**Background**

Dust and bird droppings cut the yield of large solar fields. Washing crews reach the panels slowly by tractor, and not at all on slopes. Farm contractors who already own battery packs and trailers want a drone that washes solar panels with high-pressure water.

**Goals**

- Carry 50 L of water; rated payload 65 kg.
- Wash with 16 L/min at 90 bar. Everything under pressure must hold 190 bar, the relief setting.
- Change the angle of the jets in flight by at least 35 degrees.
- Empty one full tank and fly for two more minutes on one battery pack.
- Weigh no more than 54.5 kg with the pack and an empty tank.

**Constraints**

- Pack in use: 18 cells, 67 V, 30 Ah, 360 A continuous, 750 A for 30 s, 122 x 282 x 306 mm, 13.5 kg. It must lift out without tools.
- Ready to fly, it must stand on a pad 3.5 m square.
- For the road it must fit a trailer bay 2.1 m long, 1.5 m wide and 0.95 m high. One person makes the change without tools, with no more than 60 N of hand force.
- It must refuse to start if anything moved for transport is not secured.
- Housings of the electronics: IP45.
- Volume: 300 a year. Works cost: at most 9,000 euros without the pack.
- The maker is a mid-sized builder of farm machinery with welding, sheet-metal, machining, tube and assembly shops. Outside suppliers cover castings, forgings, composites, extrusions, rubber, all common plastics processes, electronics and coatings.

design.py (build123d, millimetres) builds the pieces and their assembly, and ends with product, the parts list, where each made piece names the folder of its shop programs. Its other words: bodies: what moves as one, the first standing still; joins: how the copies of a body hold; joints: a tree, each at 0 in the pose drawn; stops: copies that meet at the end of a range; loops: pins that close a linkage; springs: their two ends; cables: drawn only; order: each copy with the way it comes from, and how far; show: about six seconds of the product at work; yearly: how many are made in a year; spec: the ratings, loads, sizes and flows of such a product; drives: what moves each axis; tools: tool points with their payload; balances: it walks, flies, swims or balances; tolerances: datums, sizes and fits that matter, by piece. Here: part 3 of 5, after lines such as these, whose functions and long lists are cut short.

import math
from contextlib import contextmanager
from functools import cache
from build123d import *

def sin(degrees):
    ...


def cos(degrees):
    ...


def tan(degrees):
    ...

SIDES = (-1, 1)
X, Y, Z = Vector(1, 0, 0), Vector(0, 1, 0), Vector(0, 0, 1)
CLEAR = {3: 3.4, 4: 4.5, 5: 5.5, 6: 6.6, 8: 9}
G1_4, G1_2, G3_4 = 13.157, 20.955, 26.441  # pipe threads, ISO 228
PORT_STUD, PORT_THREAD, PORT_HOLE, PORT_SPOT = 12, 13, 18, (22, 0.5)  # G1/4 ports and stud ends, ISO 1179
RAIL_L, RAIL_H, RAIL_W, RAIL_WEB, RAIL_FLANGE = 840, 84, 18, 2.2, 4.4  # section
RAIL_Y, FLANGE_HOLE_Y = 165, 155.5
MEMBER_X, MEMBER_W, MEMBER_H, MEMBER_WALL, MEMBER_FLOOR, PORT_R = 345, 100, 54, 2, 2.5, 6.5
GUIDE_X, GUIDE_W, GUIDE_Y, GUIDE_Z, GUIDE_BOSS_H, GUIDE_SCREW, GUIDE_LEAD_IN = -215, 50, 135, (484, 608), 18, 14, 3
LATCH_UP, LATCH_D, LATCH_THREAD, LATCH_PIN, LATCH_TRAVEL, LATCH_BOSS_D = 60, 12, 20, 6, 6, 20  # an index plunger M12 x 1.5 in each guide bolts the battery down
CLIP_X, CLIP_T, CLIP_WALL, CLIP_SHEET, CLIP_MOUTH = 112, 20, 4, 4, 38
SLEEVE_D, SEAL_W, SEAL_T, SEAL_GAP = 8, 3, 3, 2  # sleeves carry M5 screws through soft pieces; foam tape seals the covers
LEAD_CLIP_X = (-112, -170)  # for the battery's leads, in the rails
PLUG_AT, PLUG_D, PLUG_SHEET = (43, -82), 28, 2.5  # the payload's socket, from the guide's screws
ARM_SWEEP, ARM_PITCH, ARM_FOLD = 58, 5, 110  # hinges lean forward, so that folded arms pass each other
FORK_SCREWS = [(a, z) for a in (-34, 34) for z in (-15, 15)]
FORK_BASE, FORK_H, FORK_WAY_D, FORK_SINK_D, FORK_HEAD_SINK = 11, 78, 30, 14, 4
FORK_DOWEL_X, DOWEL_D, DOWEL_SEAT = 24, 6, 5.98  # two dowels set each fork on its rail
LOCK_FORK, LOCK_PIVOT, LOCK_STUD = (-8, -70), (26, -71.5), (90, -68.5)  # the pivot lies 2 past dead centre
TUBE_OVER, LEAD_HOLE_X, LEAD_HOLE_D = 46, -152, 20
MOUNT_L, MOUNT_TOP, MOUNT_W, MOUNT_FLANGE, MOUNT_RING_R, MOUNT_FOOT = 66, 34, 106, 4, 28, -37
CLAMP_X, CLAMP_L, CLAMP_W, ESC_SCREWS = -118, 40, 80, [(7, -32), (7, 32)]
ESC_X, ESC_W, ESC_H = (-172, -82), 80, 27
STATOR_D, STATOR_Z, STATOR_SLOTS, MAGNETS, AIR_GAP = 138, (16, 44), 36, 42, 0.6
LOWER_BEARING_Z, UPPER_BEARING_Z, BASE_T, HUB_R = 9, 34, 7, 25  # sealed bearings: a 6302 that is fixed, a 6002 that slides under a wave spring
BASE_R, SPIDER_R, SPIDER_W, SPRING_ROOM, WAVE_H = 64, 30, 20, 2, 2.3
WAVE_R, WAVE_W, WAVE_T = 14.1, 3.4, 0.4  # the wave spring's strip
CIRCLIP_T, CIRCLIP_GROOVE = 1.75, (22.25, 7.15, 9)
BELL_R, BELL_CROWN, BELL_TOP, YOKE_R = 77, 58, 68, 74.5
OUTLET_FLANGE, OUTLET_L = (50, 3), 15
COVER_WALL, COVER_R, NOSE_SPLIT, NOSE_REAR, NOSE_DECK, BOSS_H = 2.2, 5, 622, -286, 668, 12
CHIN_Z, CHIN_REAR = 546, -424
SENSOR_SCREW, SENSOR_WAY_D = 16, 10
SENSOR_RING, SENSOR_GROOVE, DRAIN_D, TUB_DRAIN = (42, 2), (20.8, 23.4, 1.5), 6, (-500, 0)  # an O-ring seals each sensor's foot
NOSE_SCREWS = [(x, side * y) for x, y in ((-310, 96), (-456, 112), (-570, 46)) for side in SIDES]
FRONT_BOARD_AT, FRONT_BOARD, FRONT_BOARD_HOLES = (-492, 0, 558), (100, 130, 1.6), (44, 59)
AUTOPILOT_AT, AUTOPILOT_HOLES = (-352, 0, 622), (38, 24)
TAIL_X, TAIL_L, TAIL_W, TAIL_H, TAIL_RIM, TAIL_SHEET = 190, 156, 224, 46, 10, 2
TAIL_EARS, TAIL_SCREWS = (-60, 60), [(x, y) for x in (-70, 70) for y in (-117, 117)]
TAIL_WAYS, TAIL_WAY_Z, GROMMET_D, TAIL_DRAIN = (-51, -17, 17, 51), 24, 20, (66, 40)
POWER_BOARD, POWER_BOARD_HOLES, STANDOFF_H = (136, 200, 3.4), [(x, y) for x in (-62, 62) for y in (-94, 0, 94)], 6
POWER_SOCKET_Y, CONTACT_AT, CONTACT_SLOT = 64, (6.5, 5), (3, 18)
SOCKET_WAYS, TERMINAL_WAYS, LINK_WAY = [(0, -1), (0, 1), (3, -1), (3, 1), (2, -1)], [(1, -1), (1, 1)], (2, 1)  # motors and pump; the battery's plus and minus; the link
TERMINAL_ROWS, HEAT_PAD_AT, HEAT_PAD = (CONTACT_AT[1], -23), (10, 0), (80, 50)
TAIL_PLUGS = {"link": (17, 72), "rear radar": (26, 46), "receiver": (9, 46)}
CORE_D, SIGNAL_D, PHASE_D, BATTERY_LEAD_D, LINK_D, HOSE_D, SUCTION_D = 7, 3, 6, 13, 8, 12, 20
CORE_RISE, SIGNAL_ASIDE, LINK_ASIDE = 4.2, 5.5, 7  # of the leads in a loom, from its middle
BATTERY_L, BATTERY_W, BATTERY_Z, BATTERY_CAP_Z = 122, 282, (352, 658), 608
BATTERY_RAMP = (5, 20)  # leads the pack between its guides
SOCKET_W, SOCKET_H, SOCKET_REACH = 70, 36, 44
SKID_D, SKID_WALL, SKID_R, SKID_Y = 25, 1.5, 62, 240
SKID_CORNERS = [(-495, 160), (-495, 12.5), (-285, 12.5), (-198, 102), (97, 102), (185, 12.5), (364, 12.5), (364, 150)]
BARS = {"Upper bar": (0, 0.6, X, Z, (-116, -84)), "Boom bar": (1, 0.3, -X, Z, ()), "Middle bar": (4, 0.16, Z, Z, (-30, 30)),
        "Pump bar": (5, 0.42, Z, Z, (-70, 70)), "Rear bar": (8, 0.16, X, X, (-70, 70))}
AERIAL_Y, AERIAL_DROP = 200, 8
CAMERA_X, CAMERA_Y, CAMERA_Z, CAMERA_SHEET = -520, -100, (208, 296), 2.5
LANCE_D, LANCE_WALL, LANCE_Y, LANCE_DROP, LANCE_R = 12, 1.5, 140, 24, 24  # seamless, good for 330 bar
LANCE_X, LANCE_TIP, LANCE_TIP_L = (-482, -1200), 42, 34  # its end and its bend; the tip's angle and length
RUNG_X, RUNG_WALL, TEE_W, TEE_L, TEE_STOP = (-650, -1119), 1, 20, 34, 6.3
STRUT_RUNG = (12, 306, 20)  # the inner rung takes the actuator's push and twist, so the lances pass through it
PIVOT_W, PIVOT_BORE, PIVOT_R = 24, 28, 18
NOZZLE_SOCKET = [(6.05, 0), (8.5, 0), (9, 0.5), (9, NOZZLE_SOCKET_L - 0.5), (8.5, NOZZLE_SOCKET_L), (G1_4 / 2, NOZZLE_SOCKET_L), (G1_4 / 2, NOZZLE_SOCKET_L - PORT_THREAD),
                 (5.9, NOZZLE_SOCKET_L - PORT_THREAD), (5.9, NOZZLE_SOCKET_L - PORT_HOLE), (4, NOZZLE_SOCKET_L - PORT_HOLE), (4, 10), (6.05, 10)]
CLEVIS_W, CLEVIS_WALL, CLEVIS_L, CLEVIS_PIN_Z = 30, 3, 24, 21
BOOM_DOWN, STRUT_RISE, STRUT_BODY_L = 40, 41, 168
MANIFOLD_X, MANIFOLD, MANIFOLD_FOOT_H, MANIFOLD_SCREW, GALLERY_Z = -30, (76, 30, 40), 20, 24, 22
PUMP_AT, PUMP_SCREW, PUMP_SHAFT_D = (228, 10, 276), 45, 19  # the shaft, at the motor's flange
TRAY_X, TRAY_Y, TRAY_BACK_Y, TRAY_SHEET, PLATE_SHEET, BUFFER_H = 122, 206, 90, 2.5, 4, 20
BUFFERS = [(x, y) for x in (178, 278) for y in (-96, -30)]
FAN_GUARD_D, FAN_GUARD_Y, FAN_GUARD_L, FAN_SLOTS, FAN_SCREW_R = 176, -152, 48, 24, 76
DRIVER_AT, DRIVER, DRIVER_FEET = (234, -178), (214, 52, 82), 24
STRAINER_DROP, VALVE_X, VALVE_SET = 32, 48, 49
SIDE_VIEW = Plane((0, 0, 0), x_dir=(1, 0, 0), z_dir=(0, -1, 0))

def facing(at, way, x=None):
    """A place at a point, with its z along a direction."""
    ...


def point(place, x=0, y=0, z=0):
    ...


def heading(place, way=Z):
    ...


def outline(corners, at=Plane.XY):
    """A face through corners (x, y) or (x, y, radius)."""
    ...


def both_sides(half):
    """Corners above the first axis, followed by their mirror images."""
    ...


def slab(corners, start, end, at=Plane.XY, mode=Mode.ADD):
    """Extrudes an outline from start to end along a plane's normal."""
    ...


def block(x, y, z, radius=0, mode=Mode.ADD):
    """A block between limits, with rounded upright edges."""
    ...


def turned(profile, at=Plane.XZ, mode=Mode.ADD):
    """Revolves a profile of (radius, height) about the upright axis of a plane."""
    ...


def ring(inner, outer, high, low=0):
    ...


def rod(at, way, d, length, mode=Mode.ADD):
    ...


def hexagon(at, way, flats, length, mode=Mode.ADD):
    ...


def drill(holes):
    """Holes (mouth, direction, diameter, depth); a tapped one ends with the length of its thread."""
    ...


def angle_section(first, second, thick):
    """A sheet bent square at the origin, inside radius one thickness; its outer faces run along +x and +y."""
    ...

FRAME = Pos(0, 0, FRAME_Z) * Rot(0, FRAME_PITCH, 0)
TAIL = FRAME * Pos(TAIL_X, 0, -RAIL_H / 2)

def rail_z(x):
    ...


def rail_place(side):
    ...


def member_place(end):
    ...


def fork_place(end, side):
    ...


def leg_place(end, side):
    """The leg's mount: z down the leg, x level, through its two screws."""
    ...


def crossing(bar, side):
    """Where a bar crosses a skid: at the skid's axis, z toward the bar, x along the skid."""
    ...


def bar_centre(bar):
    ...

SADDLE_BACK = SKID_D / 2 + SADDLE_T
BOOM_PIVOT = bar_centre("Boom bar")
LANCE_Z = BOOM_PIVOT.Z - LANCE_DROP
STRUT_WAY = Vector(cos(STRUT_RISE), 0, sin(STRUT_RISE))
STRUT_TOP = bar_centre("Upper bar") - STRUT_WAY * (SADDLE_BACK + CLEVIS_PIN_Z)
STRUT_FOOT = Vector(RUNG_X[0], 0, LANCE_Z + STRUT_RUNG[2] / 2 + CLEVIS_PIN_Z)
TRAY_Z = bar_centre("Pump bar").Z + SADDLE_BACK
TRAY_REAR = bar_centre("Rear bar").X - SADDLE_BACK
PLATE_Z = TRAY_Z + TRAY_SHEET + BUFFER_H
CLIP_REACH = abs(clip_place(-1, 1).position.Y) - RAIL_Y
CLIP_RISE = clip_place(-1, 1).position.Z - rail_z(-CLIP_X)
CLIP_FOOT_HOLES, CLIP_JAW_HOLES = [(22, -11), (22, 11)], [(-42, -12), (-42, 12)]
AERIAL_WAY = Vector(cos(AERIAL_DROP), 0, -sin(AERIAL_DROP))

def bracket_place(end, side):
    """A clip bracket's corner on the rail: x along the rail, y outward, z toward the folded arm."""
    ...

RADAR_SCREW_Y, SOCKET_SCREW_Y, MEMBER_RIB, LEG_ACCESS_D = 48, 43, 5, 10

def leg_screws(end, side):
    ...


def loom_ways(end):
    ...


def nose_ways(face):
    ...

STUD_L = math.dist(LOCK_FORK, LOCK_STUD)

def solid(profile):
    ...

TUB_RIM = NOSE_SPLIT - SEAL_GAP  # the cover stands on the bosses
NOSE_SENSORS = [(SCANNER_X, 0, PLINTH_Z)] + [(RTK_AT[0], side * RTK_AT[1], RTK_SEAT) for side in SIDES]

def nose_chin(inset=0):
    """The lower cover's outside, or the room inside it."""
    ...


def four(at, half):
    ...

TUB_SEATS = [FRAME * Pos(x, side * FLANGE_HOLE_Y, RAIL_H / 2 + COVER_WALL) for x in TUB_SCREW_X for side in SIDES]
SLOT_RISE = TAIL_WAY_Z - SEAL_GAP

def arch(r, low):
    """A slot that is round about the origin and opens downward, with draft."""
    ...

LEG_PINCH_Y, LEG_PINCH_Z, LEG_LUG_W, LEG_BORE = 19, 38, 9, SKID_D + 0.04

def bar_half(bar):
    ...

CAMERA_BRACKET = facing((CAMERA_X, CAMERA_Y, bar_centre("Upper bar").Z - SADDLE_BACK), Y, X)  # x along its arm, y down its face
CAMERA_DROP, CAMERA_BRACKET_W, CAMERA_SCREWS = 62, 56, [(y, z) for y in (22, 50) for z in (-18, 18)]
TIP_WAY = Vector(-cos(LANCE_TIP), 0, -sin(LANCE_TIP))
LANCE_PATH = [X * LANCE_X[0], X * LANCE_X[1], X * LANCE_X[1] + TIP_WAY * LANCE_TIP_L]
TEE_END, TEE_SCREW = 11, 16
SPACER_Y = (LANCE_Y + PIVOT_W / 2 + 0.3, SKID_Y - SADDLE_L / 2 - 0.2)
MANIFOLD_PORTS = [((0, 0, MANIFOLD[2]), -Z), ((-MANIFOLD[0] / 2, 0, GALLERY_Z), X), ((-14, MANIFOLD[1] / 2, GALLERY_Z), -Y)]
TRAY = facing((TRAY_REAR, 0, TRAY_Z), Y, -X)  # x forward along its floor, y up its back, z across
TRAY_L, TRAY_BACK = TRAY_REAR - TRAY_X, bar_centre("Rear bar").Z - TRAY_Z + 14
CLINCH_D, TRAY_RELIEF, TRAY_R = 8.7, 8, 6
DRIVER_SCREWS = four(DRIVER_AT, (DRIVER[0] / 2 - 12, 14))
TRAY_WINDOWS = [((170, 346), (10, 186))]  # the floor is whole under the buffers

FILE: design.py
PLATE = facing((PUMP_AT[0], PUMP_AT[1] + PLATE_SHEET, PLATE_Z), -X, -Y)  # x along its foot, y up, z across
PLATE_W, PLATE_FOOT, PLATE_RISE = 130, 124, PUMP_AT[2] - PLATE_Z


@cache
def make_pump_tray():
    with BuildPart() as tray:
        slab(angle_section(TRAY_L, TRAY_BACK, TRAY_SHEET), -TRAY_BACK_Y, TRAY_BACK_Y)
        slab(both_sides([(TRAY_RELIEF, TRAY_Y, TRAY_R), (TRAY_L, TRAY_Y, TRAY_R)]), -TRAY_SHEET, 0, SIDE_VIEW)
        floor = [(at, CLEAR[6]) for at in BUFFERS] + [((bar_centre("Pump bar").X, y), CLINCH_D) for y in BARS["Pump bar"][4]] + [(at, CLEAR[5]) for at in DRIVER_SCREWS]
        drill([((TRAY_REAR - x, 0, y), Y, d, TRAY_SHEET) for (x, y), d in floor])
        drill([((0, TRAY_BACK - 14, y), X, CLINCH_D, TRAY_SHEET) for y in BARS["Rear bar"][4]])
        for (x0, x1), (y0, y1) in TRAY_WINDOWS:
            slab([(TRAY_REAR - x, y, 10) for x, y in ((x0, y0), (x1, y0), (x1, y1), (x0, y1))], -5, 5, SIDE_VIEW, Mode.SUBTRACT)
    return tray.part


@cache
def make_pump_plate():
    with BuildPart() as plate:
        slab(angle_section(PLATE_FOOT, PLATE_RISE + 60, PLATE_SHEET), -PLATE_W / 2, PLATE_W / 2)
        drill([((PLATE.position.Y - y, 0, PUMP_AT[0] - x), Y, CLEAR[6], PLATE_SHEET) for x, y in BUFFERS] + [((72, 0, 0), Y, 50, PLATE_SHEET)])
        drill([((0, y, z), X, CLEAR[6], PLATE_SHEET) for y, z in four((PLATE_RISE, 0), (PUMP_SCREW, PUMP_SCREW))])
        drill([((0, PLATE_RISE, 0), X, 50, PLATE_SHEET), ((0, 50, 0), X, 56, PLATE_SHEET)])
    return plate.part


FAN_SCREWS = [(FAN_SCREW_R * cos(a), FAN_SCREW_R * sin(a)) for a in range(45, 360, 90)]


def fan_cup(inset=0):
    r = FAN_GUARD_D / 2 - inset
    with BuildPart(mode=Mode.PRIVATE) as cup:
        turned([(0, -inset), (r, -inset), (r - (FAN_GUARD_L + inset) * tan(2), FAN_GUARD_L - inset, 5 - inset), (0, FAN_GUARD_L - inset)])
    return cup.part


@cache
def make_fan_guard():
    with BuildPart() as guard:
        add(fan_cup())
        add(fan_cup(COVER_WALL), mode=Mode.SUBTRACT)
        with BuildSketch(Plane.XY.offset(FAN_GUARD_L)):
            with PolarLocations(55, FAN_SLOTS):
                SlotOverall(24, 6.5)
            with Locations(*FAN_SCREWS):
                Circle(CLEAR[4] / 2)
        extrude(amount=-COVER_WALL, mode=Mode.SUBTRACT)
    return guard.part


# ---------------------------------------------------------------- Bought pieces

CAP_HEADS = {3: (5.5, 2.5), 4: (7, 3), 5: (8.5, 4), 6: (10, 5), 8: (13, 6)}  # ISO 4762: head, key
LOCK_NUTS = {5: (8, 4.7, 6.2), 6: (10, 5.2, 7)}  # ISO 7040: flats, hexagon, overall
BEARINGS = {6002: (15, 32, 9, 20.4), 6302: (15, 42, 13, 23.6)}  # bore, outside, width, the inner ring's shoulder


@cache
def make_screw(d, length):
    head, key = CAP_HEADS[d]
    with BuildPart() as screw:
        turned(solid([(0.38 * d, -length), (d / 2, 0.12 * d - length), (d / 2, 0), (head / 2, 0), (head / 2, 0.9 * d), (head / 2 - 0.1 * d, d)]))
        hexagon((0, 0, d), -Z, key, 0.55 * d, Mode.SUBTRACT)
    return screw.part


@cache
def make_tapping_screw(d, length):
    with BuildPart() as screw:
        turned(solid([(0.1 * d, -length), (d / 2, 0.8 * d - length), (d / 2, 0), (0.945 * d, 0), (0.945 * d, 0.48 * d), (0.64 * d, 0.83 * d)]))
        for x, y in ((0.45 * d, 0.1 * d), (0.1 * d, 0.45 * d)):
            block((-x, x), (-y, y), (0.3 * d, d), mode=Mode.SUBTRACT)
    return screw.part


@cache
def make_set_screw(d, length):
    with BuildPart() as screw:
        turned(solid([(0.38 * d, -length), (d / 2, 0.12 * d - length), (d / 2, 0)]))
        hexagon((0, 0, 0), -Z, d / 2, 0.45 * d, Mode.SUBTRACT)
    return screw.part


@cache
def make_nut(d):
    flats, high, overall = LOCK_NUTS[d]
    with BuildPart() as nut:
        hexagon((0, 0, 0), Z, flats, high)
        rod((0, 0, 0), Z, 0.94 * flats, overall)
        rod((0, 0, 0), Z, d, overall, Mode.SUBTRACT)
    return nut.part


@cache
def make_washer(bore, outside, thick):
    with BuildPart() as washer:
        turned(ring(bore / 2, outside / 2, thick))
    return washer.part


@cache
def make_round(*profile):
    with BuildPart() as piece:
        turned(profile)
    return piece.part


@cache
def make_bearing_ring(number, inner):
    """The balls are drawn as one ring, with the inner race."""
    bore, outside, width, race = BEARINGS[number]
    with BuildPart() as bearing:
        turned(ring(bore / 2, race / 2, width) if inner else ring(race / 2 + 0.1, outside / 2, width))
        with Locations((0, 0, width / 2)):
            Torus((bore + outside) / 4, 0.14 * (outside - bore) + (0 if inner else 0.05), mode=Mode.ADD if inner else Mode.SUBTRACT)
    return bearing.part


@cache
def make_circlip():
    outer = CIRCLIP_GROOVE[0]
    with BuildPart() as clip:  # DIN 472, 42 x 1.75
        with BuildSketch():
            Circle(outer)
            with Locations((0, -0.9)):
                Circle(outer - 3.2, mode=Mode.SUBTRACT)
            with Locations((-7, -17.4), (7, -17.4)):
                Circle(2.9)
                Circle(1.25, mode=Mode.SUBTRACT)
            Rectangle(8.2, 2 * outer, align=(Align.CENTER, Align.MAX), mode=Mode.SUBTRACT)
        extrude(amount=CIRCLIP_T)
    return clip.part


@cache
def make_wave_spring():
    """Three waves of strip, with a gap."""
    with BuildPart() as spring:
        for a in range(5, 356, 10):
            with BuildSketch(Plane(Rot(0, 0, a) * Rot(90, 0, 0))):
                with Locations((WAVE_R, (WAVE_H - WAVE_T) / 2 * sin(3 * a))):
                    Rectangle(WAVE_W, WAVE_T)
        loft()
    return spring.part


@cache
def make_dowel(d, length):
    r = d / 2 + 0.004
    return make_round(*solid([(0.8 * r, 0), (r, 0.1 * d), (r, length - 0.1 * d), (0.8 * r, length)]))


@cache
def make_o_ring(bore, cord):
    with BuildPart() as seal:
        Torus((bore + cord) / 2, cord / 2)
    return seal.part


@cache
def make_latch_body():
    with BuildPart() as body:
        turned(solid([(LATCH_D / 2 - 0.9, -LATCH_THREAD), (LATCH_D / 2, 0.9 - LATCH_THREAD), (LATCH_D / 2, 0)]))
        hexagon((0, 0, 0), Z, 14, 7)
        rod((0, 0, 7), -Z, LATCH_PIN + 0.06, LATCH_THREAD + 7, Mode.SUBTRACT)
    return body.part


@cache
def make_latch_pin():
    r, tip = LATCH_PIN / 2, -LATCH_THREAD - LATCH_TRAVEL
    return make_round((0, tip), (r - 0.5, tip), (r, tip + 0.5), (r, 7.3), (8, 7.3), (8, 16, 6), (12.5, 22, 3), (12.5, 31.3, 5), (0, 31.3))


@cache
def make_stator():
    low, high = STATOR_Z
    with BuildPart() as stator:
        with BuildSketch(Plane.XY.offset(low)):
            Circle(STATOR_D / 2)
            Circle(47, mode=Mode.SUBTRACT)
            with PolarLocations(STATOR_D / 2, STATOR_SLOTS, start_angle=180 / STATOR_SLOTS):
                Rectangle(7, 2.4, mode=Mode.SUBTRACT)
        extrude(amount=high - low)
        with BuildSketch(Plane.XY.offset(low - 5)):  # coils
            with PolarLocations(58, STATOR_SLOTS):
                Rectangle(14, 8)
        extrude(amount=high - low + 10)
        with BuildSketch(Plane.XY.offset(low - 1)):  # spider
            Circle(HUB_R + 4)
            with PolarLocations(36, 6):
                Rectangle(24, 5)
            Circle(HUB_R + 0.03, mode=Mode.SUBTRACT)
        extrude(amount=high - low)
    return stator.part


@cache
def make_magnet_ring():
    inner = STATOR_D / 2 + AIR_GAP
    with BuildPart() as rotor:
        turned(ring(inner + 2.6, YOKE_R, STATOR_Z[1] + 1, STATOR_Z[0] - 1))
        with BuildSketch(Plane.XY.offset(STATOR_Z[0])):
            with PolarLocations(inner + 1.5, MAGNETS):
                Rectangle(3, 8.6)
        extrude(amount=STATOR_Z[1] - STATOR_Z[0])
    return rotor.part


@cache
def make_motor_controller():
    with BuildPart() as esc:
        block(ESC_X, (-ESC_W / 2, ESC_W / 2), (MOUNT_TOP, MOUNT_TOP + ESC_H), 8)
        for y in range(-21, 22, 7):  # cooling fins
            block((ESC_X[0] - 1, ESC_X[1] + 1), (y - 2, y + 2), (MOUNT_TOP + ESC_H - 9, MOUNT_TOP + ESC_H), mode=Mode.SUBTRACT)
        for x, y in ESC_SCREWS:
            drill([((CLAMP_X + x, y, MOUNT_TOP), Z, CLEAR[4], ESC_H), ((CLAMP_X + x, y, MOUNT_TOP + 8), Z, 9, ESC_H)])
        drill([((LEAD_HOLE_X + k * CORE_RISE, 0, MOUNT_TOP), Z, CORE_D, 2) for k in SIDES])  # sockets for the loom's bullet contacts
    return esc.part


@cache
def make_box(length, width, high, radius, *holes):
    with BuildPart() as case:
        block((-length / 2, length / 2), (-width / 2, width / 2), (0, high), radius)
        for x, y, d, depth in holes:
            rod((x, y, 0), Z, d, depth, Mode.SUBTRACT)
    return case.part


@cache
def make_eared_box(length, width, high, ears, d, thick=3):
    """A case on a foot plate, with holes at the ears."""
    with BuildPart() as case:
        x, y = max(abs(ears[0][0]) + d + 1, length / 2), max(abs(ears[0][1]) + d + 1, width / 2)
        block((-x, x), (-y, y), (0, thick), 3)
        block((-length / 2, length / 2), (-width / 2, width / 2), (thick, high), 4)
        drill([((*at, 0), Z, CLEAR[d], thick) for at in ears])
    return case.part


@cache
def make_roof_sensor(d, high):
    with BuildPart() as sensor:
        turned([(0, 0), (d / 2, 0), (d / 2, 0.22 * high), (d / 2 - 0.8, 0.24 * high), (d / 2 - 0.8, high, 3), (0, high)])
        turned(ring(*SENSOR_GROOVE), mode=Mode.SUBTRACT)
        drill([((k * SENSOR_SCREW, 0, 0), Z, 3, 8) for k in SIDES])
    return sensor.part


@cache
def make_battery():
    x, y, (low, high) = BATTERY_L / 2, BATTERY_W / 2, BATTERY_Z
    with BuildPart() as pack:
        block((2 - x, x - 2), (2 - y, y - 2), (low + 14, BATTERY_CAP_Z), 8)
        for k in range(-48, 49, 16):  # ribs of the case
            block((k - 2, k + 2), (-y, y), (low + 14, BATTERY_CAP_Z))
        block((-x, x), (-y, y), (low, low + 14), 9)
        slab([(-x, BATTERY_CAP_Z), (x, BATTERY_CAP_Z), (x, high - 12, 6), (x - 10, high - 4), (10 - x, high - 4), (-x, high - 12, 6)], -y, y, SIDE_VIEW)
        block((-38, 38), (-78, 78), (high - 32, high), 10, Mode.SUBTRACT)
        rod((0, -80, high - 8), Y, 16, 160)  # handle
        for side in SIDES:
            for k in range(4):  # ribs of the top cap
                block((-x - 1, x + 1), sorted((side * (90 + 10 * k), side * (94 + 10 * k))), (high - 10, high), mode=Mode.SUBTRACT)
            block((-22, 22), sorted((side * (y - 3), side * y)), (high - 24, high - 18), mode=Mode.SUBTRACT)
            block((-GUIDE_W / 2 - 0.3, GUIDE_W / 2 + 0.3), sorted((side * (GUIDE_Y - 0.2), side * y)), (low, GUIDE_Z[1]), mode=Mode.SUBTRACT)
            ramp = [(side * (GUIDE_Y - 0.2 - BATTERY_RAMP[0]), low), (side * (GUIDE_Y - 0.2), low + BATTERY_RAMP[1]), (side * (GUIDE_Y - 0.2), low)]
            slab(ramp, -GUIDE_W / 2 - 0.3, GUIDE_W / 2 + 0.3, Plane.YZ, Mode.SUBTRACT)
            rod((0, side * GUIDE_Y, rail_z(GUIDE_X) + LATCH_UP), Y * -side, LATCH_PIN + 0.5, LATCH_TRAVEL + 1, Mode.SUBTRACT)
        block((-x, SOCKET_FRONT + SOCKET_REACH + 1 - GUIDE_X), (-SOCKET_W / 2 - 17, SOCKET_W / 2 + 17), (low, rail_z(-MEMBER_X) + SOCKET_H / 2), mode=Mode.SUBTRACT)
    return pack.part


SOCKET_FRONT = MEMBER_W / 2 - MEMBER_X


@cache
def make_battery_socket():
    with BuildPart() as socket:
        block((-SOCKET_H / 2, SOCKET_H / 2), (-SOCKET_W / 2, SOCKET_W / 2), (0, SOCKET_REACH), 2)
        block((-10, 10), (-SOCKET_SCREW_Y - 6, SOCKET_SCREW_Y + 6), (0, 4), 3)
        drill([((0, k * SOCKET_SCREW_Y, 0), Z, CLEAR[4], 4) for k in SIDES])
        for y in range(-24, 25, 8):  # slots for the pack's blades
            block((2, SOCKET_H / 2), (y - 1, y + 1), (16, 38), mode=Mode.SUBTRACT)
    return socket.part


@cache
def make_grommet(*leads):
    """It has a tight bore for each lead (diameter, up, aside)."""
    r = GROMMET_D / 2
    with BuildPart() as grommet:
        slab(arch(r + 1, SLOT_RISE), -COVER_WALL, 0)
        slab(arch(r + 2.5, SLOT_RISE), -2 * COVER_WALL, -COVER_WALL)
        slab(arch(r + 2.5, SLOT_RISE - COVER_WALL - 0.3), 0, COVER_WALL)
        drill([((aside, up, COVER_WALL), -Z, d - 0.2, 3 * COVER_WALL) for d, up, aside in leads])
    return grommet.part


def foam_tape(rim, level):
    with BuildPart() as tape:
        with BuildSketch(Plane.XY.offset(level)):
            add(rim)
            offset(amount=-SEAL_W, mode=Mode.SUBTRACT)
        extrude(amount=SEAL_T)
    return tape.part


@cache
def make_nose_seal():
    return foam_tape(Face(Pos(0, 0, -TUB_RIM) * nose_chin().faces().sort_by(Axis.Z)[-1].outer_wire()), TUB_RIM)


@cache
def make_tail_seal():
    x, y = TAIL_L / 2 + 0.4, TAIL_W / 2 + 0.4
    return foam_tape(outline(both_sides([(x, y, 8), (-x, y, 8)])), 0)


@cache
def make_lead_clip():
    with BuildPart() as clip:
        slab(both_sides([(0, 8), (15, 8, 1.5), (15, 5.5), (13.5, 5.5), (12.5, 6.7), (1.5, 6.7)]), -5, 5, Plane.ZY)
    return clip.part


@cache
def make_power_socket():
    """Its mouth looks along +y."""
    with BuildPart() as socket:
        slab([(-13, 0), (13, 0), (13, 17), (8, 24), (-13, 24, 3)], -20, 20, SIDE_VIEW)
        drill([((0, 20, LEAD_Z + k * CORE_RISE), -Y, CORE_D, 4) for k in SIDES])
    return socket.part


LEAD_Z = TAIL_WAY_Z + TAIL_SHEET - STANDOFF_H - POWER_BOARD[2]  # the leads' height over the board


@cache
def make_terminal(stud):
    """A copper bridge with a stud, and on it the lead's lug and a flange nut."""
    with BuildPart() as terminal:
        block((-12, 12), (TERMINAL_ROWS[1] - 11, TERMINAL_ROWS[0] + 11), (0, 5), 2)
        block((-11, 11), (-30, -4), (5, 9), 4)
        rod((0, -6, LEAD_Z), Y, 15, 26)
        slab([(-10, 9), (-6, 5), (4, 5), (4, LEAD_Z), (-6, LEAD_Z)], -6, 6, Plane.YZ)
        hexagon((0, -20, 9), Z, 1.6 * stud, 0.8 * stud)
        rod((0, -20, 9), Z, stud, 13)
    return terminal.part


@cache
def make_hex_nut(d, flats, high):
    with BuildPart() as nut:
        hexagon((0, 0, 0), Z, flats, high)
        rod((0, 0, 0), Z, d, high, Mode.SUBTRACT)
    return nut.part


@cache
def make_fitting(thread, length, flats, bore, *body):
    with BuildPart() as fitting:
        turned(solid([(thread / 2, -length), (thread / 2, 0)]))
        hexagon((0, 0, 0), Z, flats, 6)
        turned(solid([(body[0][0], 6), *body]))
        rod((0, 0, -length), Z, bore, 200, Mode.SUBTRACT)
    return fitting.part


@cache
def make_lance_union():
    with BuildPart() as union:
        hexagon((0, 0, -14), Z, 19, 24)
        rod((0, 0, 10), Z, 15, 24)
        drill([((0, 0, 0), -Z, LANCE_D, 14), ((0, 0, 0), Z, 6, 34)])
    return union.part

@cache
def make_strainer():
    with BuildPart() as strainer:
        hexagon((0, 0, -OUTLET_FLANGE[1] - 1), -Z, 36, 16)  # swivel nut
        rod((0, 0, -OUTLET_FLANGE[1] - 17), -Z, 40, STRAINER_DROP)
        rod((0, 0, -STRAINER_DROP), X, G1_2, VALVE_X - 15.5)
        rod((0, 0, -STRAINER_DROP - 3), -X, 28, 50)
        turned([(0, -34), (40, -34), (46, -26), (46, 20), (42, 20), (42, 34), (0, 34)], Plane((-72, 0, -46), x_dir=X, z_dir=Z))
        drill([((0, 0, 0), -Z, 18, STRAINER_DROP + 7), ((0, 0, 0), -Z, G3_4, OUTLET_L), ((0, 0, -STRAINER_DROP), X, 15, VALVE_X)])
    return strainer.part


@cache
def make_valve_body():
    with BuildPart() as body:
        rod((-14, 0, 0), X, 25, 28)
        for side in SIDES:
            hexagon((side * 27.5, 0, 0), X * -side, 26, 13.5)
        rod((0, 0, 0), Z, 14, 36)
        turned([(0, -27.5), (G1_2 / 2, -27.5), (G1_2 / 2, -14.5), (7.5, -14.5), (7.5, -8), (10.7, -8), (10.7, 8), (7.5, 8), (7.5, 14.5), (G1_2 / 2, 14.5), (G1_2 / 2, 27.5), (0, 27.5)],
               Plane((0, 0, 0), x_dir=Y, z_dir=-Z), Mode.SUBTRACT)
        rod((0, 0, 0), Z, 8.2, 36, Mode.SUBTRACT)
    return body.part


@cache
def make_valve_lever():
    with BuildPart() as lever:
        Sphere(10.5)
        rod((0, 0, 0), Z, 8, 48)
        rod((-12, 0, 0), X, 15, 24, Mode.SUBTRACT)
        slab(both_sides([(112, 11, 10), (80, 10), (0, 9), (-10, 9, 8)]), 38, 45)
    return lever.part


@cache
def make_strut_body():
    with BuildPart() as body:
        block((-15, 15), (-17, 17), (20, STRUT_BODY_L), 4)
        slab([(-8, -8, 7.9), (8, -8, 7.9), (8, 20), (-8, 20)], -11.7, 11.7, SIDE_VIEW)
        for x in (-7, 5):  # grooves of its profile
            for side in SIDES:
                block((x, x + 2), sorted((side * 15.5, side * 17)), (20, STRUT_BODY_L), mode=Mode.SUBTRACT)
        drill([((0, -12, 0), Y, 6.2, 24), ((0, 0, 40), Z, 14.2, STRUT_BODY_L)])
    return body.part


STRUT_L = (STRUT_TOP - STRUT_FOOT).length


@cache
def make_strut_rod():
    with BuildPart() as bar:
        rod((0, 0, 40), Z, 14, STRUT_L - 44)
        rod((0, -11.7, STRUT_L), Y, 16, 23.4)
        rod((0, -12, STRUT_L), Y, 6.2, 24, Mode.SUBTRACT)
    return bar.part


PUMP_SCREWS = four((0, 0), (PUMP_SCREW, PUMP_SCREW))
FAN_GUARD_Z = PUMP_AT[1] - FAN_GUARD_Y - FAN_GUARD_L  # the guard's rim, from the motor's flange
FAN_POST_Z = FAN_GUARD_Z + FAN_GUARD_L - COVER_WALL
SHELL_R, PUMP_BORE_R, PUMP_STACK, END_TURNS = 65.5, 52, (40, 80), 8  # a stator 131 x 104 x 40 in a thin shell
CRANKCASE = ((-38, 31), (-28, 28), (-121, -16))  # its oil room


@cache
def make_pump_motor():
    """Aluminium case 0.9 kg, wound stator 1.45, two bearings 0.15."""
    back, (low, high) = FAN_GUARD_Z + 4, PUMP_STACK
    with BuildPart() as motor:
        turned([(10, 0), (74, 0), (74, 10), (68, 10), (68, back), (10, back), (10, back - 12), (23, back - 12), (23, back - 2.5), (SHELL_R, back - 2.5),
                (SHELL_R, 3), (23, 3), (23, 12), (10, 12)])
        turned(ring(PUMP_BORE_R, SHELL_R, high, low))
        turned(ring(PUMP_BORE_R + 2, SHELL_R - 2.5, high + END_TURNS, low - END_TURNS))
        with BuildSketch():  # bosses for the pump's screws
            with PolarLocations(62, 4, start_angle=45):
                Rectangle(10, 12)
        extrude(amount=16)
        with BuildSketch(Plane.XY.offset(10)):  # fins
            with PolarLocations(72, 24):
                Rectangle(10, 2.5)
        extrude(amount=FAN_GUARD_Z - 6)
        with BuildSketch(Plane.XY.offset(FAN_GUARD_Z - 4)):  # vanes, which keep fingers out of the guard's mouth
            with PolarLocations(75.5, 48):
                Rectangle(17, 2)
        extrude(amount=8)
        for at in FAN_SCREWS:
            rod((*at, FAN_GUARD_Z - 20), Z, 10, FAN_POST_Z - FAN_GUARD_Z + 20)
        drill([((*at, 0), Z, 6, 13) for at in PUMP_SCREWS] + [((*at, FAN_POST_Z), -Z, 4, 12) for at in FAN_SCREWS])
    return motor.part


def keyed(d, start, length, mode=Mode.ADD):
    """A shaft's end, or its seat, with a flat."""
    with BuildSketch(Plane.XY.offset(start), mode=Mode.PRIVATE) as face:
        Circle(d / 2)
        with Locations((d / 2, 0)):
            Rectangle(4, d, mode=Mode.SUBTRACT)
    extrude(face.sketch, amount=length, mode=mode)


@cache
def make_pump_rotor():
    """Magnets and yoke 0.55 kg, steel shaft 0.4, aluminium web and plastic fan 0.15."""
    rim, middle = PUMP_BORE_R - AIR_GAP, sum(PUMP_STACK) / 2
    with BuildPart() as rotor:
        turned(solid([(9.9, -2), (9.9, FAN_GUARD_Z + 12), (24, FAN_GUARD_Z + 12), (24, FAN_GUARD_Z + 34)]))
        turned(ring(0, rim, middle + 2, middle - 2))
        turned(ring(rim - 6, rim, *PUMP_STACK[::-1]))
        keyed(PUMP_SHAFT_D, -36, 34)
        with BuildSketch(Plane.XY.offset(FAN_GUARD_Z + 14)):  # fan
            with PolarLocations(44, 9):
                Rectangle(44, 2)
        extrude(amount=20)
    return rotor.part


PLUNGERS, PUMP_INLET, PUMP_OUTLET = (-48, -76, -104), (-92, 1, 10), (-82, 16, -152)


@cache
def make_pump_body():
    """z = 0 is the motor's flange; the head lies toward -x. Aluminium case and head 1.6 kg, brass unloader and caps 0.4, plungers, rods, bearings and oil 0.5."""
    face = -PLATE_SHEET
    with BuildPart() as pump:
        block((-54, 54), (-54, 54), (face - 7, face), 9)
        block((-56, 36), (-33, 33), (-126, face - 7), 12)
        block(*CRANKCASE, 7, Mode.SUBTRACT)
        rod((0, 0, face), -Z, 42, 30)  # the main bearing's boss
        for z in range(-118, -20, 12):  # fins of the crankcase
            block((-44, 28), (33, 39), (z, z + 3))
        block((-98, -56), (-30, 30), (-132, -28), 5)
        for z in PLUNGERS:  # valve caps
            hexagon((-98, 12, z), -X, 19, 6)
            hexagon((-78, 30, z), Y, 19, 6)
        rod((PUMP_OUTLET[0], -14, PUMP_OUTLET[2] + 8), Y, 30, 62)  # unloader and its knob
        rod((PUMP_OUTLET[0], 48, PUMP_OUTLET[2] + 8), Y, 34, 34)
        rod((*PUMP_INLET[:2], -30), Z, 20, 50)  # inlet pipe and its hose tail
        rod(PUMP_INLET, -X, 16, 24)
        rod((PUMP_OUTLET[0], -14, PUMP_OUTLET[2] + 8), -Y, 15, 24)
        drill([((*at, face), -Z, CLEAR[6], 7) for at in PUMP_SCREWS] + [((0, 0, face), -Z, 30.2, 116)])
        drill([((0, 0, z), -X, 14, 80) for z in PLUNGERS] + [(Vector(PUMP_INLET) - X * 24, X, 11, 28), ((*PUMP_INLET[:2], 15), -Z, 12, 50), ((PUMP_OUTLET[0], -38, PUMP_OUTLET[2] + 8), Y, 6, 40)])
    return pump.part


@cache
def make_pump_crank():
    with BuildPart() as crank:
        rod((0, 0, -PLATE_SHEET - 1), -Z, 30, 34)
        rod((0, 0, -38), -Z, 18, 80)
        for k, z in enumerate(PLUNGERS):
            rod((5 * cos(120 * k), 5 * sin(120 * k), z - 7), Z, 30, 14)
        keyed(PUMP_SHAFT_D, -37, 35, Mode.SUBTRACT)
    return crank.part


DRIVER_TOP = DRIVER_FEET + DRIVER[2]
CONTACTOR_X, FUSE_POSTS, FUSE_POST_H = -55, (-88, -20), 46


@cache
def make_pump_driver():
    x, y = DRIVER[0] / 2, DRIVER[1] / 2
    with BuildPart() as driver:
        block((-x, x), (-y, y), (DRIVER_FEET, DRIVER_TOP), 4)
        for z in range(DRIVER_FEET + 8, DRIVER_TOP - 6, 10):  # cooling grooves
            block((-x, x), (-y, 3 - y), (z, z + 4), mode=Mode.SUBTRACT)
        for at in four((0, 0), (x - 12, 14)):
            rod((*at, 0), Z, 12, DRIVER_FEET)
            rod((*at, 0), Z, 5, 12, Mode.SUBTRACT)
        drill([((at, 0, DRIVER_TOP), -Z, 4, 12) for at in FUSE_POSTS] + [((CONTACTOR_X, k * 20, DRIVER_TOP), -Z, 3, 10) for k in SIDES])
    return driver.part


@cache
def make_fuse_holder():
    with BuildPart() as holder:
        block((-100, 4), (-16, 16), (0, 30), 4)
        drill([((x, 0, z), Z, d, 30) for x in FUSE_POSTS for z, d in ((0, CLEAR[4]), (6, 9))])
    return holder.part


CAMERA_HOLES = [(z, CAMERA_BRACKET.position.Z - y - sum(CAMERA_Z) / 2, 0) for y, z in CAMERA_SCREWS]


@cache
def make_camera():
    """z looks forward from its back."""
    with BuildPart() as camera:
        block((-42, 42), (-44, 44), (0, 28), 8)
        rod((0, 18, 28), Z, 26, 5)
        for k in SIDES:  # lamps
            rod((k * 22, -20, 28), Z, 24, 2)
        drill([(at, Z, 3, 8) for at in CAMERA_HOLES])
    return camera.part


# ---------------------------------------------------------------- Copies, in the order in which they go together

places, bodies, joins, joints, stops, loops, springs, drives, order = {}, {"frame": []}, [], [], [], [], [], [], []
benches = [order]


def xyz(vector):
    return [round(v, 4) + 0.0 for v in vector]


def copy(piece, place, body="frame"):
    places.setdefault(piece, []).append(place)
    bodies.setdefault(body, []).append(name := f"{piece}-{len(places[piece])}")
    return name


def step(names, way, travel=40, **words):
    benches[-1].append({"put": names, **({"from": xyz(way), "travel": travel} if way and benches[-1] else {}), **words})


def put(piece, place, body="frame", way=Z, travel=40, **words):
    """One copy, which comes from a direction in its own coordinates."""
    step([name := copy(piece, place, body)], way and heading(place, way), travel, **words)
    return name


@contextmanager
def group(name, way, travel, **words):
    benches.append([])
    yield
    steps = benches.pop()
    benches[-1].append({"group": name, "steps": steps})
    step(["@" + name], way, travel, **words)


# Screws that have no lock nut or lock washer are set with threadlocker, which is no piece here
def screws(d, length, place, points, way=Z, body="frame", kind="Screw M"):
    """Screws whose heads bear at points of a place, and look along a direction there."""
    names = [copy(f"{kind}{d}x{length}", place * facing(at, way), body) for at in points]
    step(names, heading(place, way), length + 12)
    return names


def nuts(d, place, points, way, body="frame"):
    step([copy(f"Nut M{d}", place * facing(at, way), body) for at in points], heading(place, way), 16)


def hinge(name, on, moves, place, span=None, way=Z, **words):
    joints.append({"name": name, "type": "hinge", "on": on, "moves": moves, "at": xyz(place.position), "axis": xyz(heading(place, way)),
                   **({"range": list(span)} if span else {}), **words})


def stop(joint, at, first, second):
    stops.append({"joint": joint, "at": at, "between": [first, second]})


def saddle(at, side, way=-Z, **words):
    """A saddle on a tube whose axis is the x of a place, on the side of +z or -z."""
    return put("Tube saddle", at * Rot(0 if side < 0 else 180, 0, 0) * Pos(0, 0, -SADDLE_BACK), way=way, **words)


def on_bar(bar, y, way):
    return facing(bar_centre(bar) + Y * y, way, Y)


HERE = Location()
FLIP = Rot(180, 0, 0)

# Frame
members = {-1: put("Front member", member_place(-1))}
rails, forks, clips, GUIDES = {}, {}, {}, {}
for side, name in ((-1, "Left"), (1, "Right")):
    rails[side] = put(f"{name} rail", rail_place(side), way=Y * side)
    if side < 0:
        members[1] = put("Rear member", member_place(1), way=Y)
    for end in SIDES:
        at = fork_place(end, side)
        with group(f"fork {len(forks) + 1}", heading(at, Y), 40):
            fork = forks[end, side] = put("Hinge fork", at)
            joins += [[put("Fork dowel", at * facing((k * FORK_DOWEL_X, FORK_BASE, 0), -Y), travel=25), fork, "press"] for k in SIDES]
        screws(8, 25, at, [(a, FORK_BASE - FORK_HEAD_SINK, z) for a, z in FORK_SCREWS], Y)
        joins.append([put("Hinge bush", at * facing(Y * FORK_BASE, Y), travel=25), fork, "press"])
for end in SIDES:
    joins += [[put("Cable bush", member_place(end) * at, travel=20), members[end], "press"] for at in loom_ways(end)]
joins.append([put("Small bush", member_place(1) * facing(X * -MEMBER_W / 2, -X)), members[1], "press"])
for piece, face in (("Cable bush", -1), ("Cable duct", 1)):  # silicone closes the ducts round their leads
    joins += [[put(piece, member_place(-1) * at), members[-1], "press"] for at in nose_ways(face)]
for side in SIDES:
    GUIDES[side] = facing((GUIDE_X, side * GUIDE_Y, rail_z(GUIDE_X)), Y * side, X * -side)
    put("Battery guide", GUIDES[side], way=-Z)
    seat = facing((GUIDE_X, side * RAIL_Y, rail_z(GUIDE_X)), Y * side, X * -side)
    if side < 0:
        with group("payload socket", -Y, 40):
            put("Plug plate", seat)
            PAYLOAD_SOCKET = seat * Pos(*PLUG_AT, PLUG_SHEET)
            put("Payload socket", PAYLOAD_SOCKET)
            put("Socket nut", seat * Pos(PLUG_AT) * FLIP)
    screws(5, 16, seat, [(k * GUIDE_SCREW, 0, PLUG_SHEET * (side < 0)) for k in SIDES])
    for x in LEAD_CLIP_X:
        at = FRAME * Pos(x, side * (RAIL_Y - 12), RAIL_FLANGE - RAIL_H / 2)
        joins.append([put("Lead clip", at, way=None, path=[xyz(heading(at) * 10), [0, -side * 80, 0], [0, 0, 200]]), rails[side], "glue"])
    for end in SIDES:
        at = bracket_place(end, side)
        put("Clip bracket", at, way=Y)
        screws(5, 14, at, [(x, CLIP_SHEET, z) for x, z in CLIP_FOOT_HOLES], Y)
        nuts(5, at, [(x, -RAIL_WEB, z) for x, z in CLIP_FOOT_HOLES], -Y)
        jaw = at * facing((-CLIP_T, CLIP_REACH, CLIP_RISE), X, Y)
        clips[end, side] = put("Arm clip", jaw, way=-Z)
        for hole in CLIP_JAW_HOLES:
            put("Clip sleeve", jaw * Pos(hole), way=-Z, travel=25)
            put("Wide washer M5", jaw * Pos(hole) * FLIP, travel=25)
        screws(5, 35, jaw, [(x, y, -1) for x, y in CLIP_JAW_HOLES], -Z)
        nuts(5, jaw, [(x, y, CLIP_T + CLIP_SHEET) for x, y in CLIP_JAW_HOLES], Z)
SOCKET = member_place(-1) * facing((MEMBER_W / 2, 0, 0), X, Z)
put("Battery socket", SOCKET)
screws(4, 10, SOCKET, [(0, k * SOCKET_SCREW_Y, 4) for k in SIDES])
REAR_RADAR = member_place(1) * facing((MEMBER_W / 2, 0, 0), X, Z)
put("Rear radar", REAR_RADAR)
screws(4, 8, REAR_RADAR, [(0, k * RADAR_SCREW_Y, 3) for k in SIDES])

# Tail box
with group("tail box", heading(TAIL, -Z), 120):
    plate = put("Tail plate", TAIL)
    for at in TAIL_SCREWS:
        joins.append([put("Cover standoff", TAIL * Pos(*at, -TAIL_SHEET)), plate, "press"])
    for at in POWER_BOARD_HOLES:
        joins.append([put("Standoff", TAIL * Pos(*at, -TAIL_SHEET)), plate, "press"])
    BOARD = TAIL * Pos(0, 0, STANDOFF_H - TAIL_SHEET)
    joins.append([put("Drain valve", TAIL * Pos(*TAIL_DRAIN, -TAIL_SHEET) * FLIP), plate, "snap"])
    joins.append([put("Heat pad", TAIL * Pos(HEAT_PAD_AT)), plate, "glue"])
    OUTLETS = {(way, side): BOARD * Pos(x, side * POWER_SOCKET_Y, POWER_BOARD[2]) * Rot(0, 0, 90 - 90 * side) for side in SIDES for way, x in enumerate(TAIL_WAYS)}
    board = put("Power board", BOARD)
    joins += [[put("Power socket", OUTLETS[way]), board, "solder"] for way in SOCKET_WAYS]
    joins.append([put("Link socket", BOARD * Pos(*TAIL_PLUGS["link"], POWER_BOARD[2])), board, "solder"])
    joins += [[put(piece, OUTLETS[way]), board, "solder"] for piece, way in zip(("Plus terminal", "Minus terminal"), TERMINAL_WAYS)]
    screws(3, 8, BOARD, [(*at, POWER_BOARD[2]) for at in POWER_BOARD_HOLES])
    joins.append([put("Tail seal", TAIL), plate, "glue"])
screws(4, 8, TAIL, [(x, side * FLANGE_HOLE_Y, -TAIL_SHEET) for x in TAIL_EARS for side in SIDES], -Z)

# Skids and crossbars
for side, name in ((-1, "Left"), (1, "Right")):
    with group(f"{name.lower()} skid", -Z, 80):
        tube = put(f"{name} skid", HERE)
        for end, leg in ((-1, "Front"), (1, "Rear")):
            at = leg_place(end, side)
            joins.append([put(f"{leg} leg mount", at, way=-Z, travel=70), tube, "clamp"])
            screws(5, 16, at, [(LEG_LUG_W, LEG_PINCH_Y, LEG_PINCH_Z)], X)
    for end in SIDES:
        step([copy("Screw M5x12", Pos(at + Z * MEMBER_FLOOR)) for at in leg_screws(end, side)], Z, MEMBER_H + 20)


def seat_for(bar):
    """A level bolt goes through the skid first, and its saddles are threaded on it; on an upright one they lie by their weight."""
    for side in SIDES:
        at = crossing(bar, side)
        if BARS[bar][2] != Z:
            saddle(at, -1)
            screws(6, 70, at, [(0, 0, -SADDLE_BACK)], -Z)
        across = facing(point(at, 0, 0, SADDLE_BACK), heading(at), Y)
        if abs(heading(at, X).Y) < 0.01:
            put("Cross saddle", across)
        else:  # a pair takes up the lean of a leg
            saddle(at, 1)
            put("Tube saddle", across)


def bolt_on(bar):
    for side in SIDES:
        at = crossing(bar, side)
        saddle(facing(point(at, 0, 0, 2 * SADDLE_BACK), heading(at), Y), 1)
        if BARS[bar][2] != Z:
            nuts(6, at, [(0, 0, 3 * SADDLE_BACK)], Z)
        else:
            screws(6, 70, at, [(0, 0, 3 * SADDLE_BACK)])
            saddle(at, -1)
            nuts(6, at, [(0, 0, -SADDLE_BACK)], -Z)


def plug_ends(bar, tube):
    for side in SIDES:
        joins.append([put("Tube plug", facing(bar_centre(bar) + Y * side * bar_half(bar), Y * side)), tube, "press"])


for bar in ("Upper bar", "Middle bar", "Pump bar", "Rear bar"):
    seat_for(bar)
    plug_ends(bar, put(bar, Pos(bar_centre(bar)), way=(heading(crossing(bar, 1)) + heading(crossing(bar, -1))).normalized()))
    bolt_on(bar)
for y in BARS["Upper bar"][4]:
    saddle(on_bar("Upper bar", y, Z), -1)
with group("camera", -Z, 40):
    put("Camera bracket", CAMERA_BRACKET)
    CAMERA = facing((CAMERA_X, CAMERA_Y, sum(CAMERA_Z) / 2), -X, -Y)
    put("Camera", CAMERA)
    screws(3, 8, CAMERA_BRACKET, [(CAMERA_SHEET, y, z) for y, z in CAMERA_SCREWS], X)
for y in BARS["Upper bar"][4]:
    saddle(at := on_bar("Upper bar", y, Z), 1)
    screws(6, 45, at, [(0, 0, -SADDLE_BACK - CAMERA_SHEET)], -Z)
    nuts(6, at, [(0, 0, SADDLE_BACK)], Z)
for y in BARS["Middle bar"][4]:
    saddle(on_bar("Middle bar", y, Z), -1)
HEIGHT_RADAR = on_bar("Middle bar", 0, -Z) * Pos(0, 0, SADDLE_BACK)
put("Height radar", HEIGHT_RADAR)
for y in BARS["Middle bar"][4]:
    saddle(at := on_bar("Middle bar", y, Z), 1)
    screws(6, 40, at, [(0, 0, SADDLE_BACK)])
for side in SIDES:
    at = on_bar("Pump bar", side * AERIAL_Y, AERIAL_WAY)
    put("Aerial", at * Pos(0, 0, SKID_D / 2), travel=50)
    nuts(6, at, [(0, 0, -SKID_D / 2)], -Z)

# Nose
tub = put("Nose tub", HERE, travel=100)
joins.append([put("Drain valve", Pos(*TUB_DRAIN, CHIN_Z) * FLIP), tub, "snap"])
screws(4, 8, FRAME, [point(FRAME.inverse() * seat) for seat in TUB_SEATS])
put("Front board", Pos(FRONT_BOARD_AT), travel=80)
screws(2.9, 9.5, Pos(0, 0, FRONT_BOARD_AT[2] + FRONT_BOARD[2]), four(FRONT_BOARD_AT, FRONT_BOARD_HOLES), kind="Tapping screw ")
put("Flight controller", Pos(AUTOPILOT_AT))
screws(2.9, 9.5, Pos(0, 0, AUTOPILOT_AT[2] + 3), four(AUTOPILOT_AT, AUTOPILOT_HOLES), kind="Tapping screw ")
joins.append([put("Nose seal", HERE), tub, "glue"])
with group("nose cover", Z, 60):
    put("Nose cover", HERE)
    for piece, at in zip(("Scanner", "RTK antenna", "RTK antenna"), NOSE_SENSORS):
        put("Sensor seal", Pos(at) * Pos(0, 0, SENSOR_GROOVE[2] / 2))
        put(piece, Pos(at))
        screws(3, 8, Pos(at), [(k * SENSOR_SCREW, 0, -COVER_WALL) for k in SIDES], -Z)
step([copy("Sealing washer", Pos(*at, NOSE_SPLIT + COVER_WALL)) for at in NOSE_SCREWS], Z, 60)
screws(3.5, 13, Pos(0, 0, NOSE_SPLIT + COVER_WALL + 1), NOSE_SCREWS, kind="Tapping screw ")

# Pump unit
PUMP = facing(PUMP_AT, -Y, X)
TRAY_BARS = {"Pump bar": Z, "Rear bar": -X}
DRIVER_PLACE = Pos(*DRIVER_AT, TRAY_Z + TRAY_SHEET)
for y in BARS["Pump bar"][4]:
    saddle(on_bar("Pump bar", y, Z), 1)
with group("pump tray", None, 0, path=[[-2, 0, 10], [-42, 0, 24], [-200, 0, 10], [0, 600, 0]]):
    tray = put("Pump tray", TRAY)
    for bar, way in TRAY_BARS.items():
        joins += [[put("Tray nut", on_bar(bar, y, way) * Pos(0, 0, SADDLE_BACK + TRAY_SHEET)), tray, "press"] for y in BARS[bar][4]]
    for at in BUFFERS:
        foot = Pos(*at, TRAY_Z + TRAY_SHEET)
        step([copy("Buffer foot", foot), copy("Buffer rubber", foot), copy("Buffer top", foot * Pos(0, 0, BUFFER_H) * FLIP)], Z)
    screws(6, 8, Pos(0, 0, TRAY_Z), BUFFERS, -Z)
    put("Pump plate", PLATE, way=Y)
    step([copy("Lock washer", Pos(*at, PLATE_Z + PLATE_SHEET)) for at in BUFFERS], Z, 20)
    screws(6, 10, Pos(0, 0, PLATE_Z + PLATE_SHEET + 0.7), BUFFERS)
    step([motor := copy("Pump motor", PUMP), rotor := copy("Pump rotor", PUMP, "pump shaft")], -Y, 80)
    step([copy("Pump", PUMP), crank := copy("Pump crank", PUMP, "pump shaft")], Y, 80)
    screws(6, 20, PUMP, [(*at, -PLATE_SHEET - 7) for at in PUMP_SCREWS], -Z)
    put("Fan guard", PUMP * Pos(0, 0, FAN_GUARD_Z), travel=70)
    screws(4, 10, PUMP, [(*at, FAN_POST_Z + COVER_WALL) for at in FAN_SCREWS])
    with group("pump driver", -Y, 70):
        put("Pump driver", DRIVER_PLACE)
        top = DRIVER_PLACE * Pos(0, 0, DRIVER_TOP)
        put("Contactor", top * Pos(CONTACTOR_X, 0, 0))
        screws(3, 10, top, [(CONTACTOR_X, k * 20, 3) for k in SIDES])
        for x in FUSE_POSTS:
            put("Fuse post", top * Pos(x, 0, 0))
        put("Fuse holder", top * Pos(0, 0, FUSE_POST_H))
        screws(4, 60, top, [(x, 0, FUSE_POST_H + 6) for x in FUSE_POSTS])
    screws(5, 12, Pos(0, 0, TRAY_Z), DRIVER_SCREWS, -Z)
joins.append([rotor, crank, "press"])  # the motor's shaft slides into the pump's hollow one, and drives it by its flat
hinge("pump", "frame", "pump shaft", PUMP)
drives.append({"joint": "pump", "by": [motor, rotor], "rated": 20, "peak": 28, "speed": 2800 * 6})  # full torque to 1400 rpm, then 3 kW
for bar, way in TRAY_BARS.items():
    for y in BARS[bar][4]:
        at = on_bar(bar, y, way)
        if bar == "Rear bar":  # slid along the bar, in behind the tray
            saddle(at, 1, None, path=[[0, math.copysign(45, y), 0], [-12, 0, 0], [0, 0, 40], [300, 0, 0]])
        saddle(at, -1)
        screws(6, 40, at, [(0, 0, -SADDLE_BACK)], -Z)
MID_SKID = Pos(MANIFOLD_X, -SKID_Y, SKID_CORNERS[3][1])
MANIFOLD_PLACE = MID_SKID * Pos(0, 0, SKID_D / 2 + MANIFOLD_FOOT_H)
put("Manifold foot", MANIFOLD_PLACE * FLIP, way=-Z)
with group("manifold", Z, 40):
    put("Manifold", MANIFOLD_PLACE)
    HOSE_TAILS = [MANIFOLD_PLACE * facing(Vector(at) + way * PORT_SPOT[1], -way) for at, way in MANIFOLD_PORTS]
    for at in HOSE_TAILS:
        put("Hose tail", at)
for k in SIDES:
    saddle(MID_SKID * Pos(k * MANIFOLD_SCREW, 0, 0), -1)
screws(5, 55, MID_SKID, [(k * MANIFOLD_SCREW, 0, -SADDLE_BACK) for k in SIDES], -Z)

# Boom
seat_for("Boom bar")
NOZZLES, UNIONS, tees, lances = [], [], [], {}
with group("boom", -X, 80):
    for side in SIDES:
        lance = Pos(0, side * LANCE_Y, LANCE_Z)
        with group(f"lance {side + 2}", Y * side, 40):
            lances[side] = put("Lance", lance, "boom")
            socket = lance * facing(LANCE_PATH[2] - TIP_WAY * NOZZLE_SOCKET[-1][1], TIP_WAY)
            joins.append([put("Nozzle socket", socket, "boom"), lances[side], "solder"])  # silver brazed with a torch
            NOZZLES.append(socket * Pos(0, 0, NOZZLE_SOCKET[4][1]))
            put("Nozzle", NOZZLES[-1], "boom")
            tees.append(lance * Pos(RUNG_X[1], 0, 0) * Rot(0, 0, 90 + 90 * side))
            put("Boom tee", tees[-1], "boom", X * -side, LANCE_X[0] - RUNG_X[1] + 30)
            screws(5, 5, tees[-1], [(0, 0, LANCE_D / 2 + 5)], body="boom", kind="Set screw M")
        if side < 0:
            put("Outer rung", Pos(RUNG_X[1], 0, LANCE_Z), "boom", Y)
    for at in tees:
        screws(5, 5, at, [(0, TEE_SCREW, LANCE_D / 2 + 5)], body="boom", kind="Set screw M")
    rung = Pos(RUNG_X[0], 0, LANCE_Z)
    put("Inner rung", rung, "boom", X, LANCE_X[0] - RUNG_X[0] + 30)
    for side in SIDES:
        screws(5, 6, rung, [(0, side * (LANCE_Y + LANCE_D / 2 + 6), 0)], Y * side, "boom", "Set screw M")
        pivot = facing(BOOM_PIVOT + Y * side * LANCE_Y, -Y, X)
        pivot_block = put("Pivot block", pivot, "boom", X, 90)
        joins.append([put("Pivot bush", pivot * Pos(0, 0, -PIVOT_W / 2), "boom"), pivot_block, "press"])
        screws(5, 6, pivot, [(k * 9, -LANCE_DROP - LANCE_D / 2 - 6, 0) for k in SIDES], -Y, "boom", "Set screw M")
        UNIONS.append(Pos(0, side * LANCE_Y, LANCE_Z) * facing(LANCE_PATH[0], X))
        joins.append([put("Lance union", UNIONS[-1], "boom"), lances[side], "crimp"])  # its nut presses a cutting ring into the tube
    put("Strut clevis", rung * Pos(0, 0, STRUT_RUNG[2] / 2), "boom")
    screws(6, 35, rung, [(0, 0, STRUT_RUNG[2] / 2 + CLEVIS_WALL)], body="boom")
    nuts(6, rung, [(0, 0, -STRUT_RUNG[2] / 2)], -Z, "boom")
    tube = put("Boom bar", Pos(BOOM_PIVOT), way=Y, travel=560)
    for side in SIDES:
        put("Boom spacer", Pos(BOOM_PIVOT + Y * side * sum(SPACER_Y) / 2), way=Y * side, travel=130)
    plug_ends("Boom bar", tube)
bolt_on("Boom bar")
saddle(top := on_bar("Upper bar", 0, -STRUT_WAY), 1)
put("Strut clevis", facing(point(top, 0, 0, SADDLE_BACK), -STRUT_WAY, Y.cross(-STRUT_WAY)))
saddle(top, -1)
screws(6, 45, top, [(0, 0, SADDLE_BACK + CLEVIS_WALL)])
nuts(6, top, [(0, 0, -SADDLE_BACK)], -Z)
STRUT = facing(STRUT_FOOT, STRUT_TOP - STRUT_FOOT, Y.cross(STRUT_TOP - STRUT_FOOT))
step([strut := copy("Boom actuator", STRUT, "strut"), ram := copy("Actuator rod", STRUT, "strut rod")], heading(STRUT, -X), 60)
for at, body in ((STRUT_FOOT, "boom"), (STRUT_TOP, "frame")):
    screws(6, 40, Pos(at), [(0, -CLEVIS_W / 2, 0)], -Y, body)
    nuts(6, Pos(at), [(0, CLEVIS_W / 2, 0)], Y, body)
STRUT_STROKE = ((STRUT_FOOT - BOOM_PIVOT).rotate(Axis.Y, -BOOM_DOWN) + BOOM_PIVOT - STRUT_TOP).length - STRUT_L
hinge("boom tilt", "frame", "boom", Pos(BOOM_PIVOT), (0, BOOM_DOWN), -Y)
hinge("strut foot", "boom", "strut", Pos(STRUT_FOOT), way=Y)
joints.append({"name": "boom actuator", "type": "slide", "on": "strut", "moves": "strut rod", "at": xyz(STRUT_FOOT), "axis": xyz(heading(STRUT)), "range": [0, round(STRUT_STROKE, 1)]})
loops.append({"between": ["strut rod", "frame"], "at": xyz(STRUT_TOP), "axis": [0, 1, 0]})
drives.append({"joint": "boom actuator", "by": [strut, ram], "rated": 600, "peak": 700, "speed": 10, "brake": True})  # 380 N against the jets, fully down


def lock_swing():
    """How far the lever turns while its arm folds."""
    anchor = Vector(LOCK_FORK).rotate(Axis.Z, -ARM_FOLD) - Vector(LOCK_PIVOT)
    crank = Vector(LOCK_STUD) - Vector(LOCK_PIVOT)
    open_by = math.acos((crank.length ** 2 + anchor.length ** 2 - STUD_L ** 2) / (2 * crank.length * anchor.length))
    return round(math.degrees(math.atan2(crank.Y, crank.X) - math.atan2(anchor.Y, anchor.X) - open_by) % 360, 1)


def short_way(degrees):
    return round((degrees + 180) % 360 - 180)
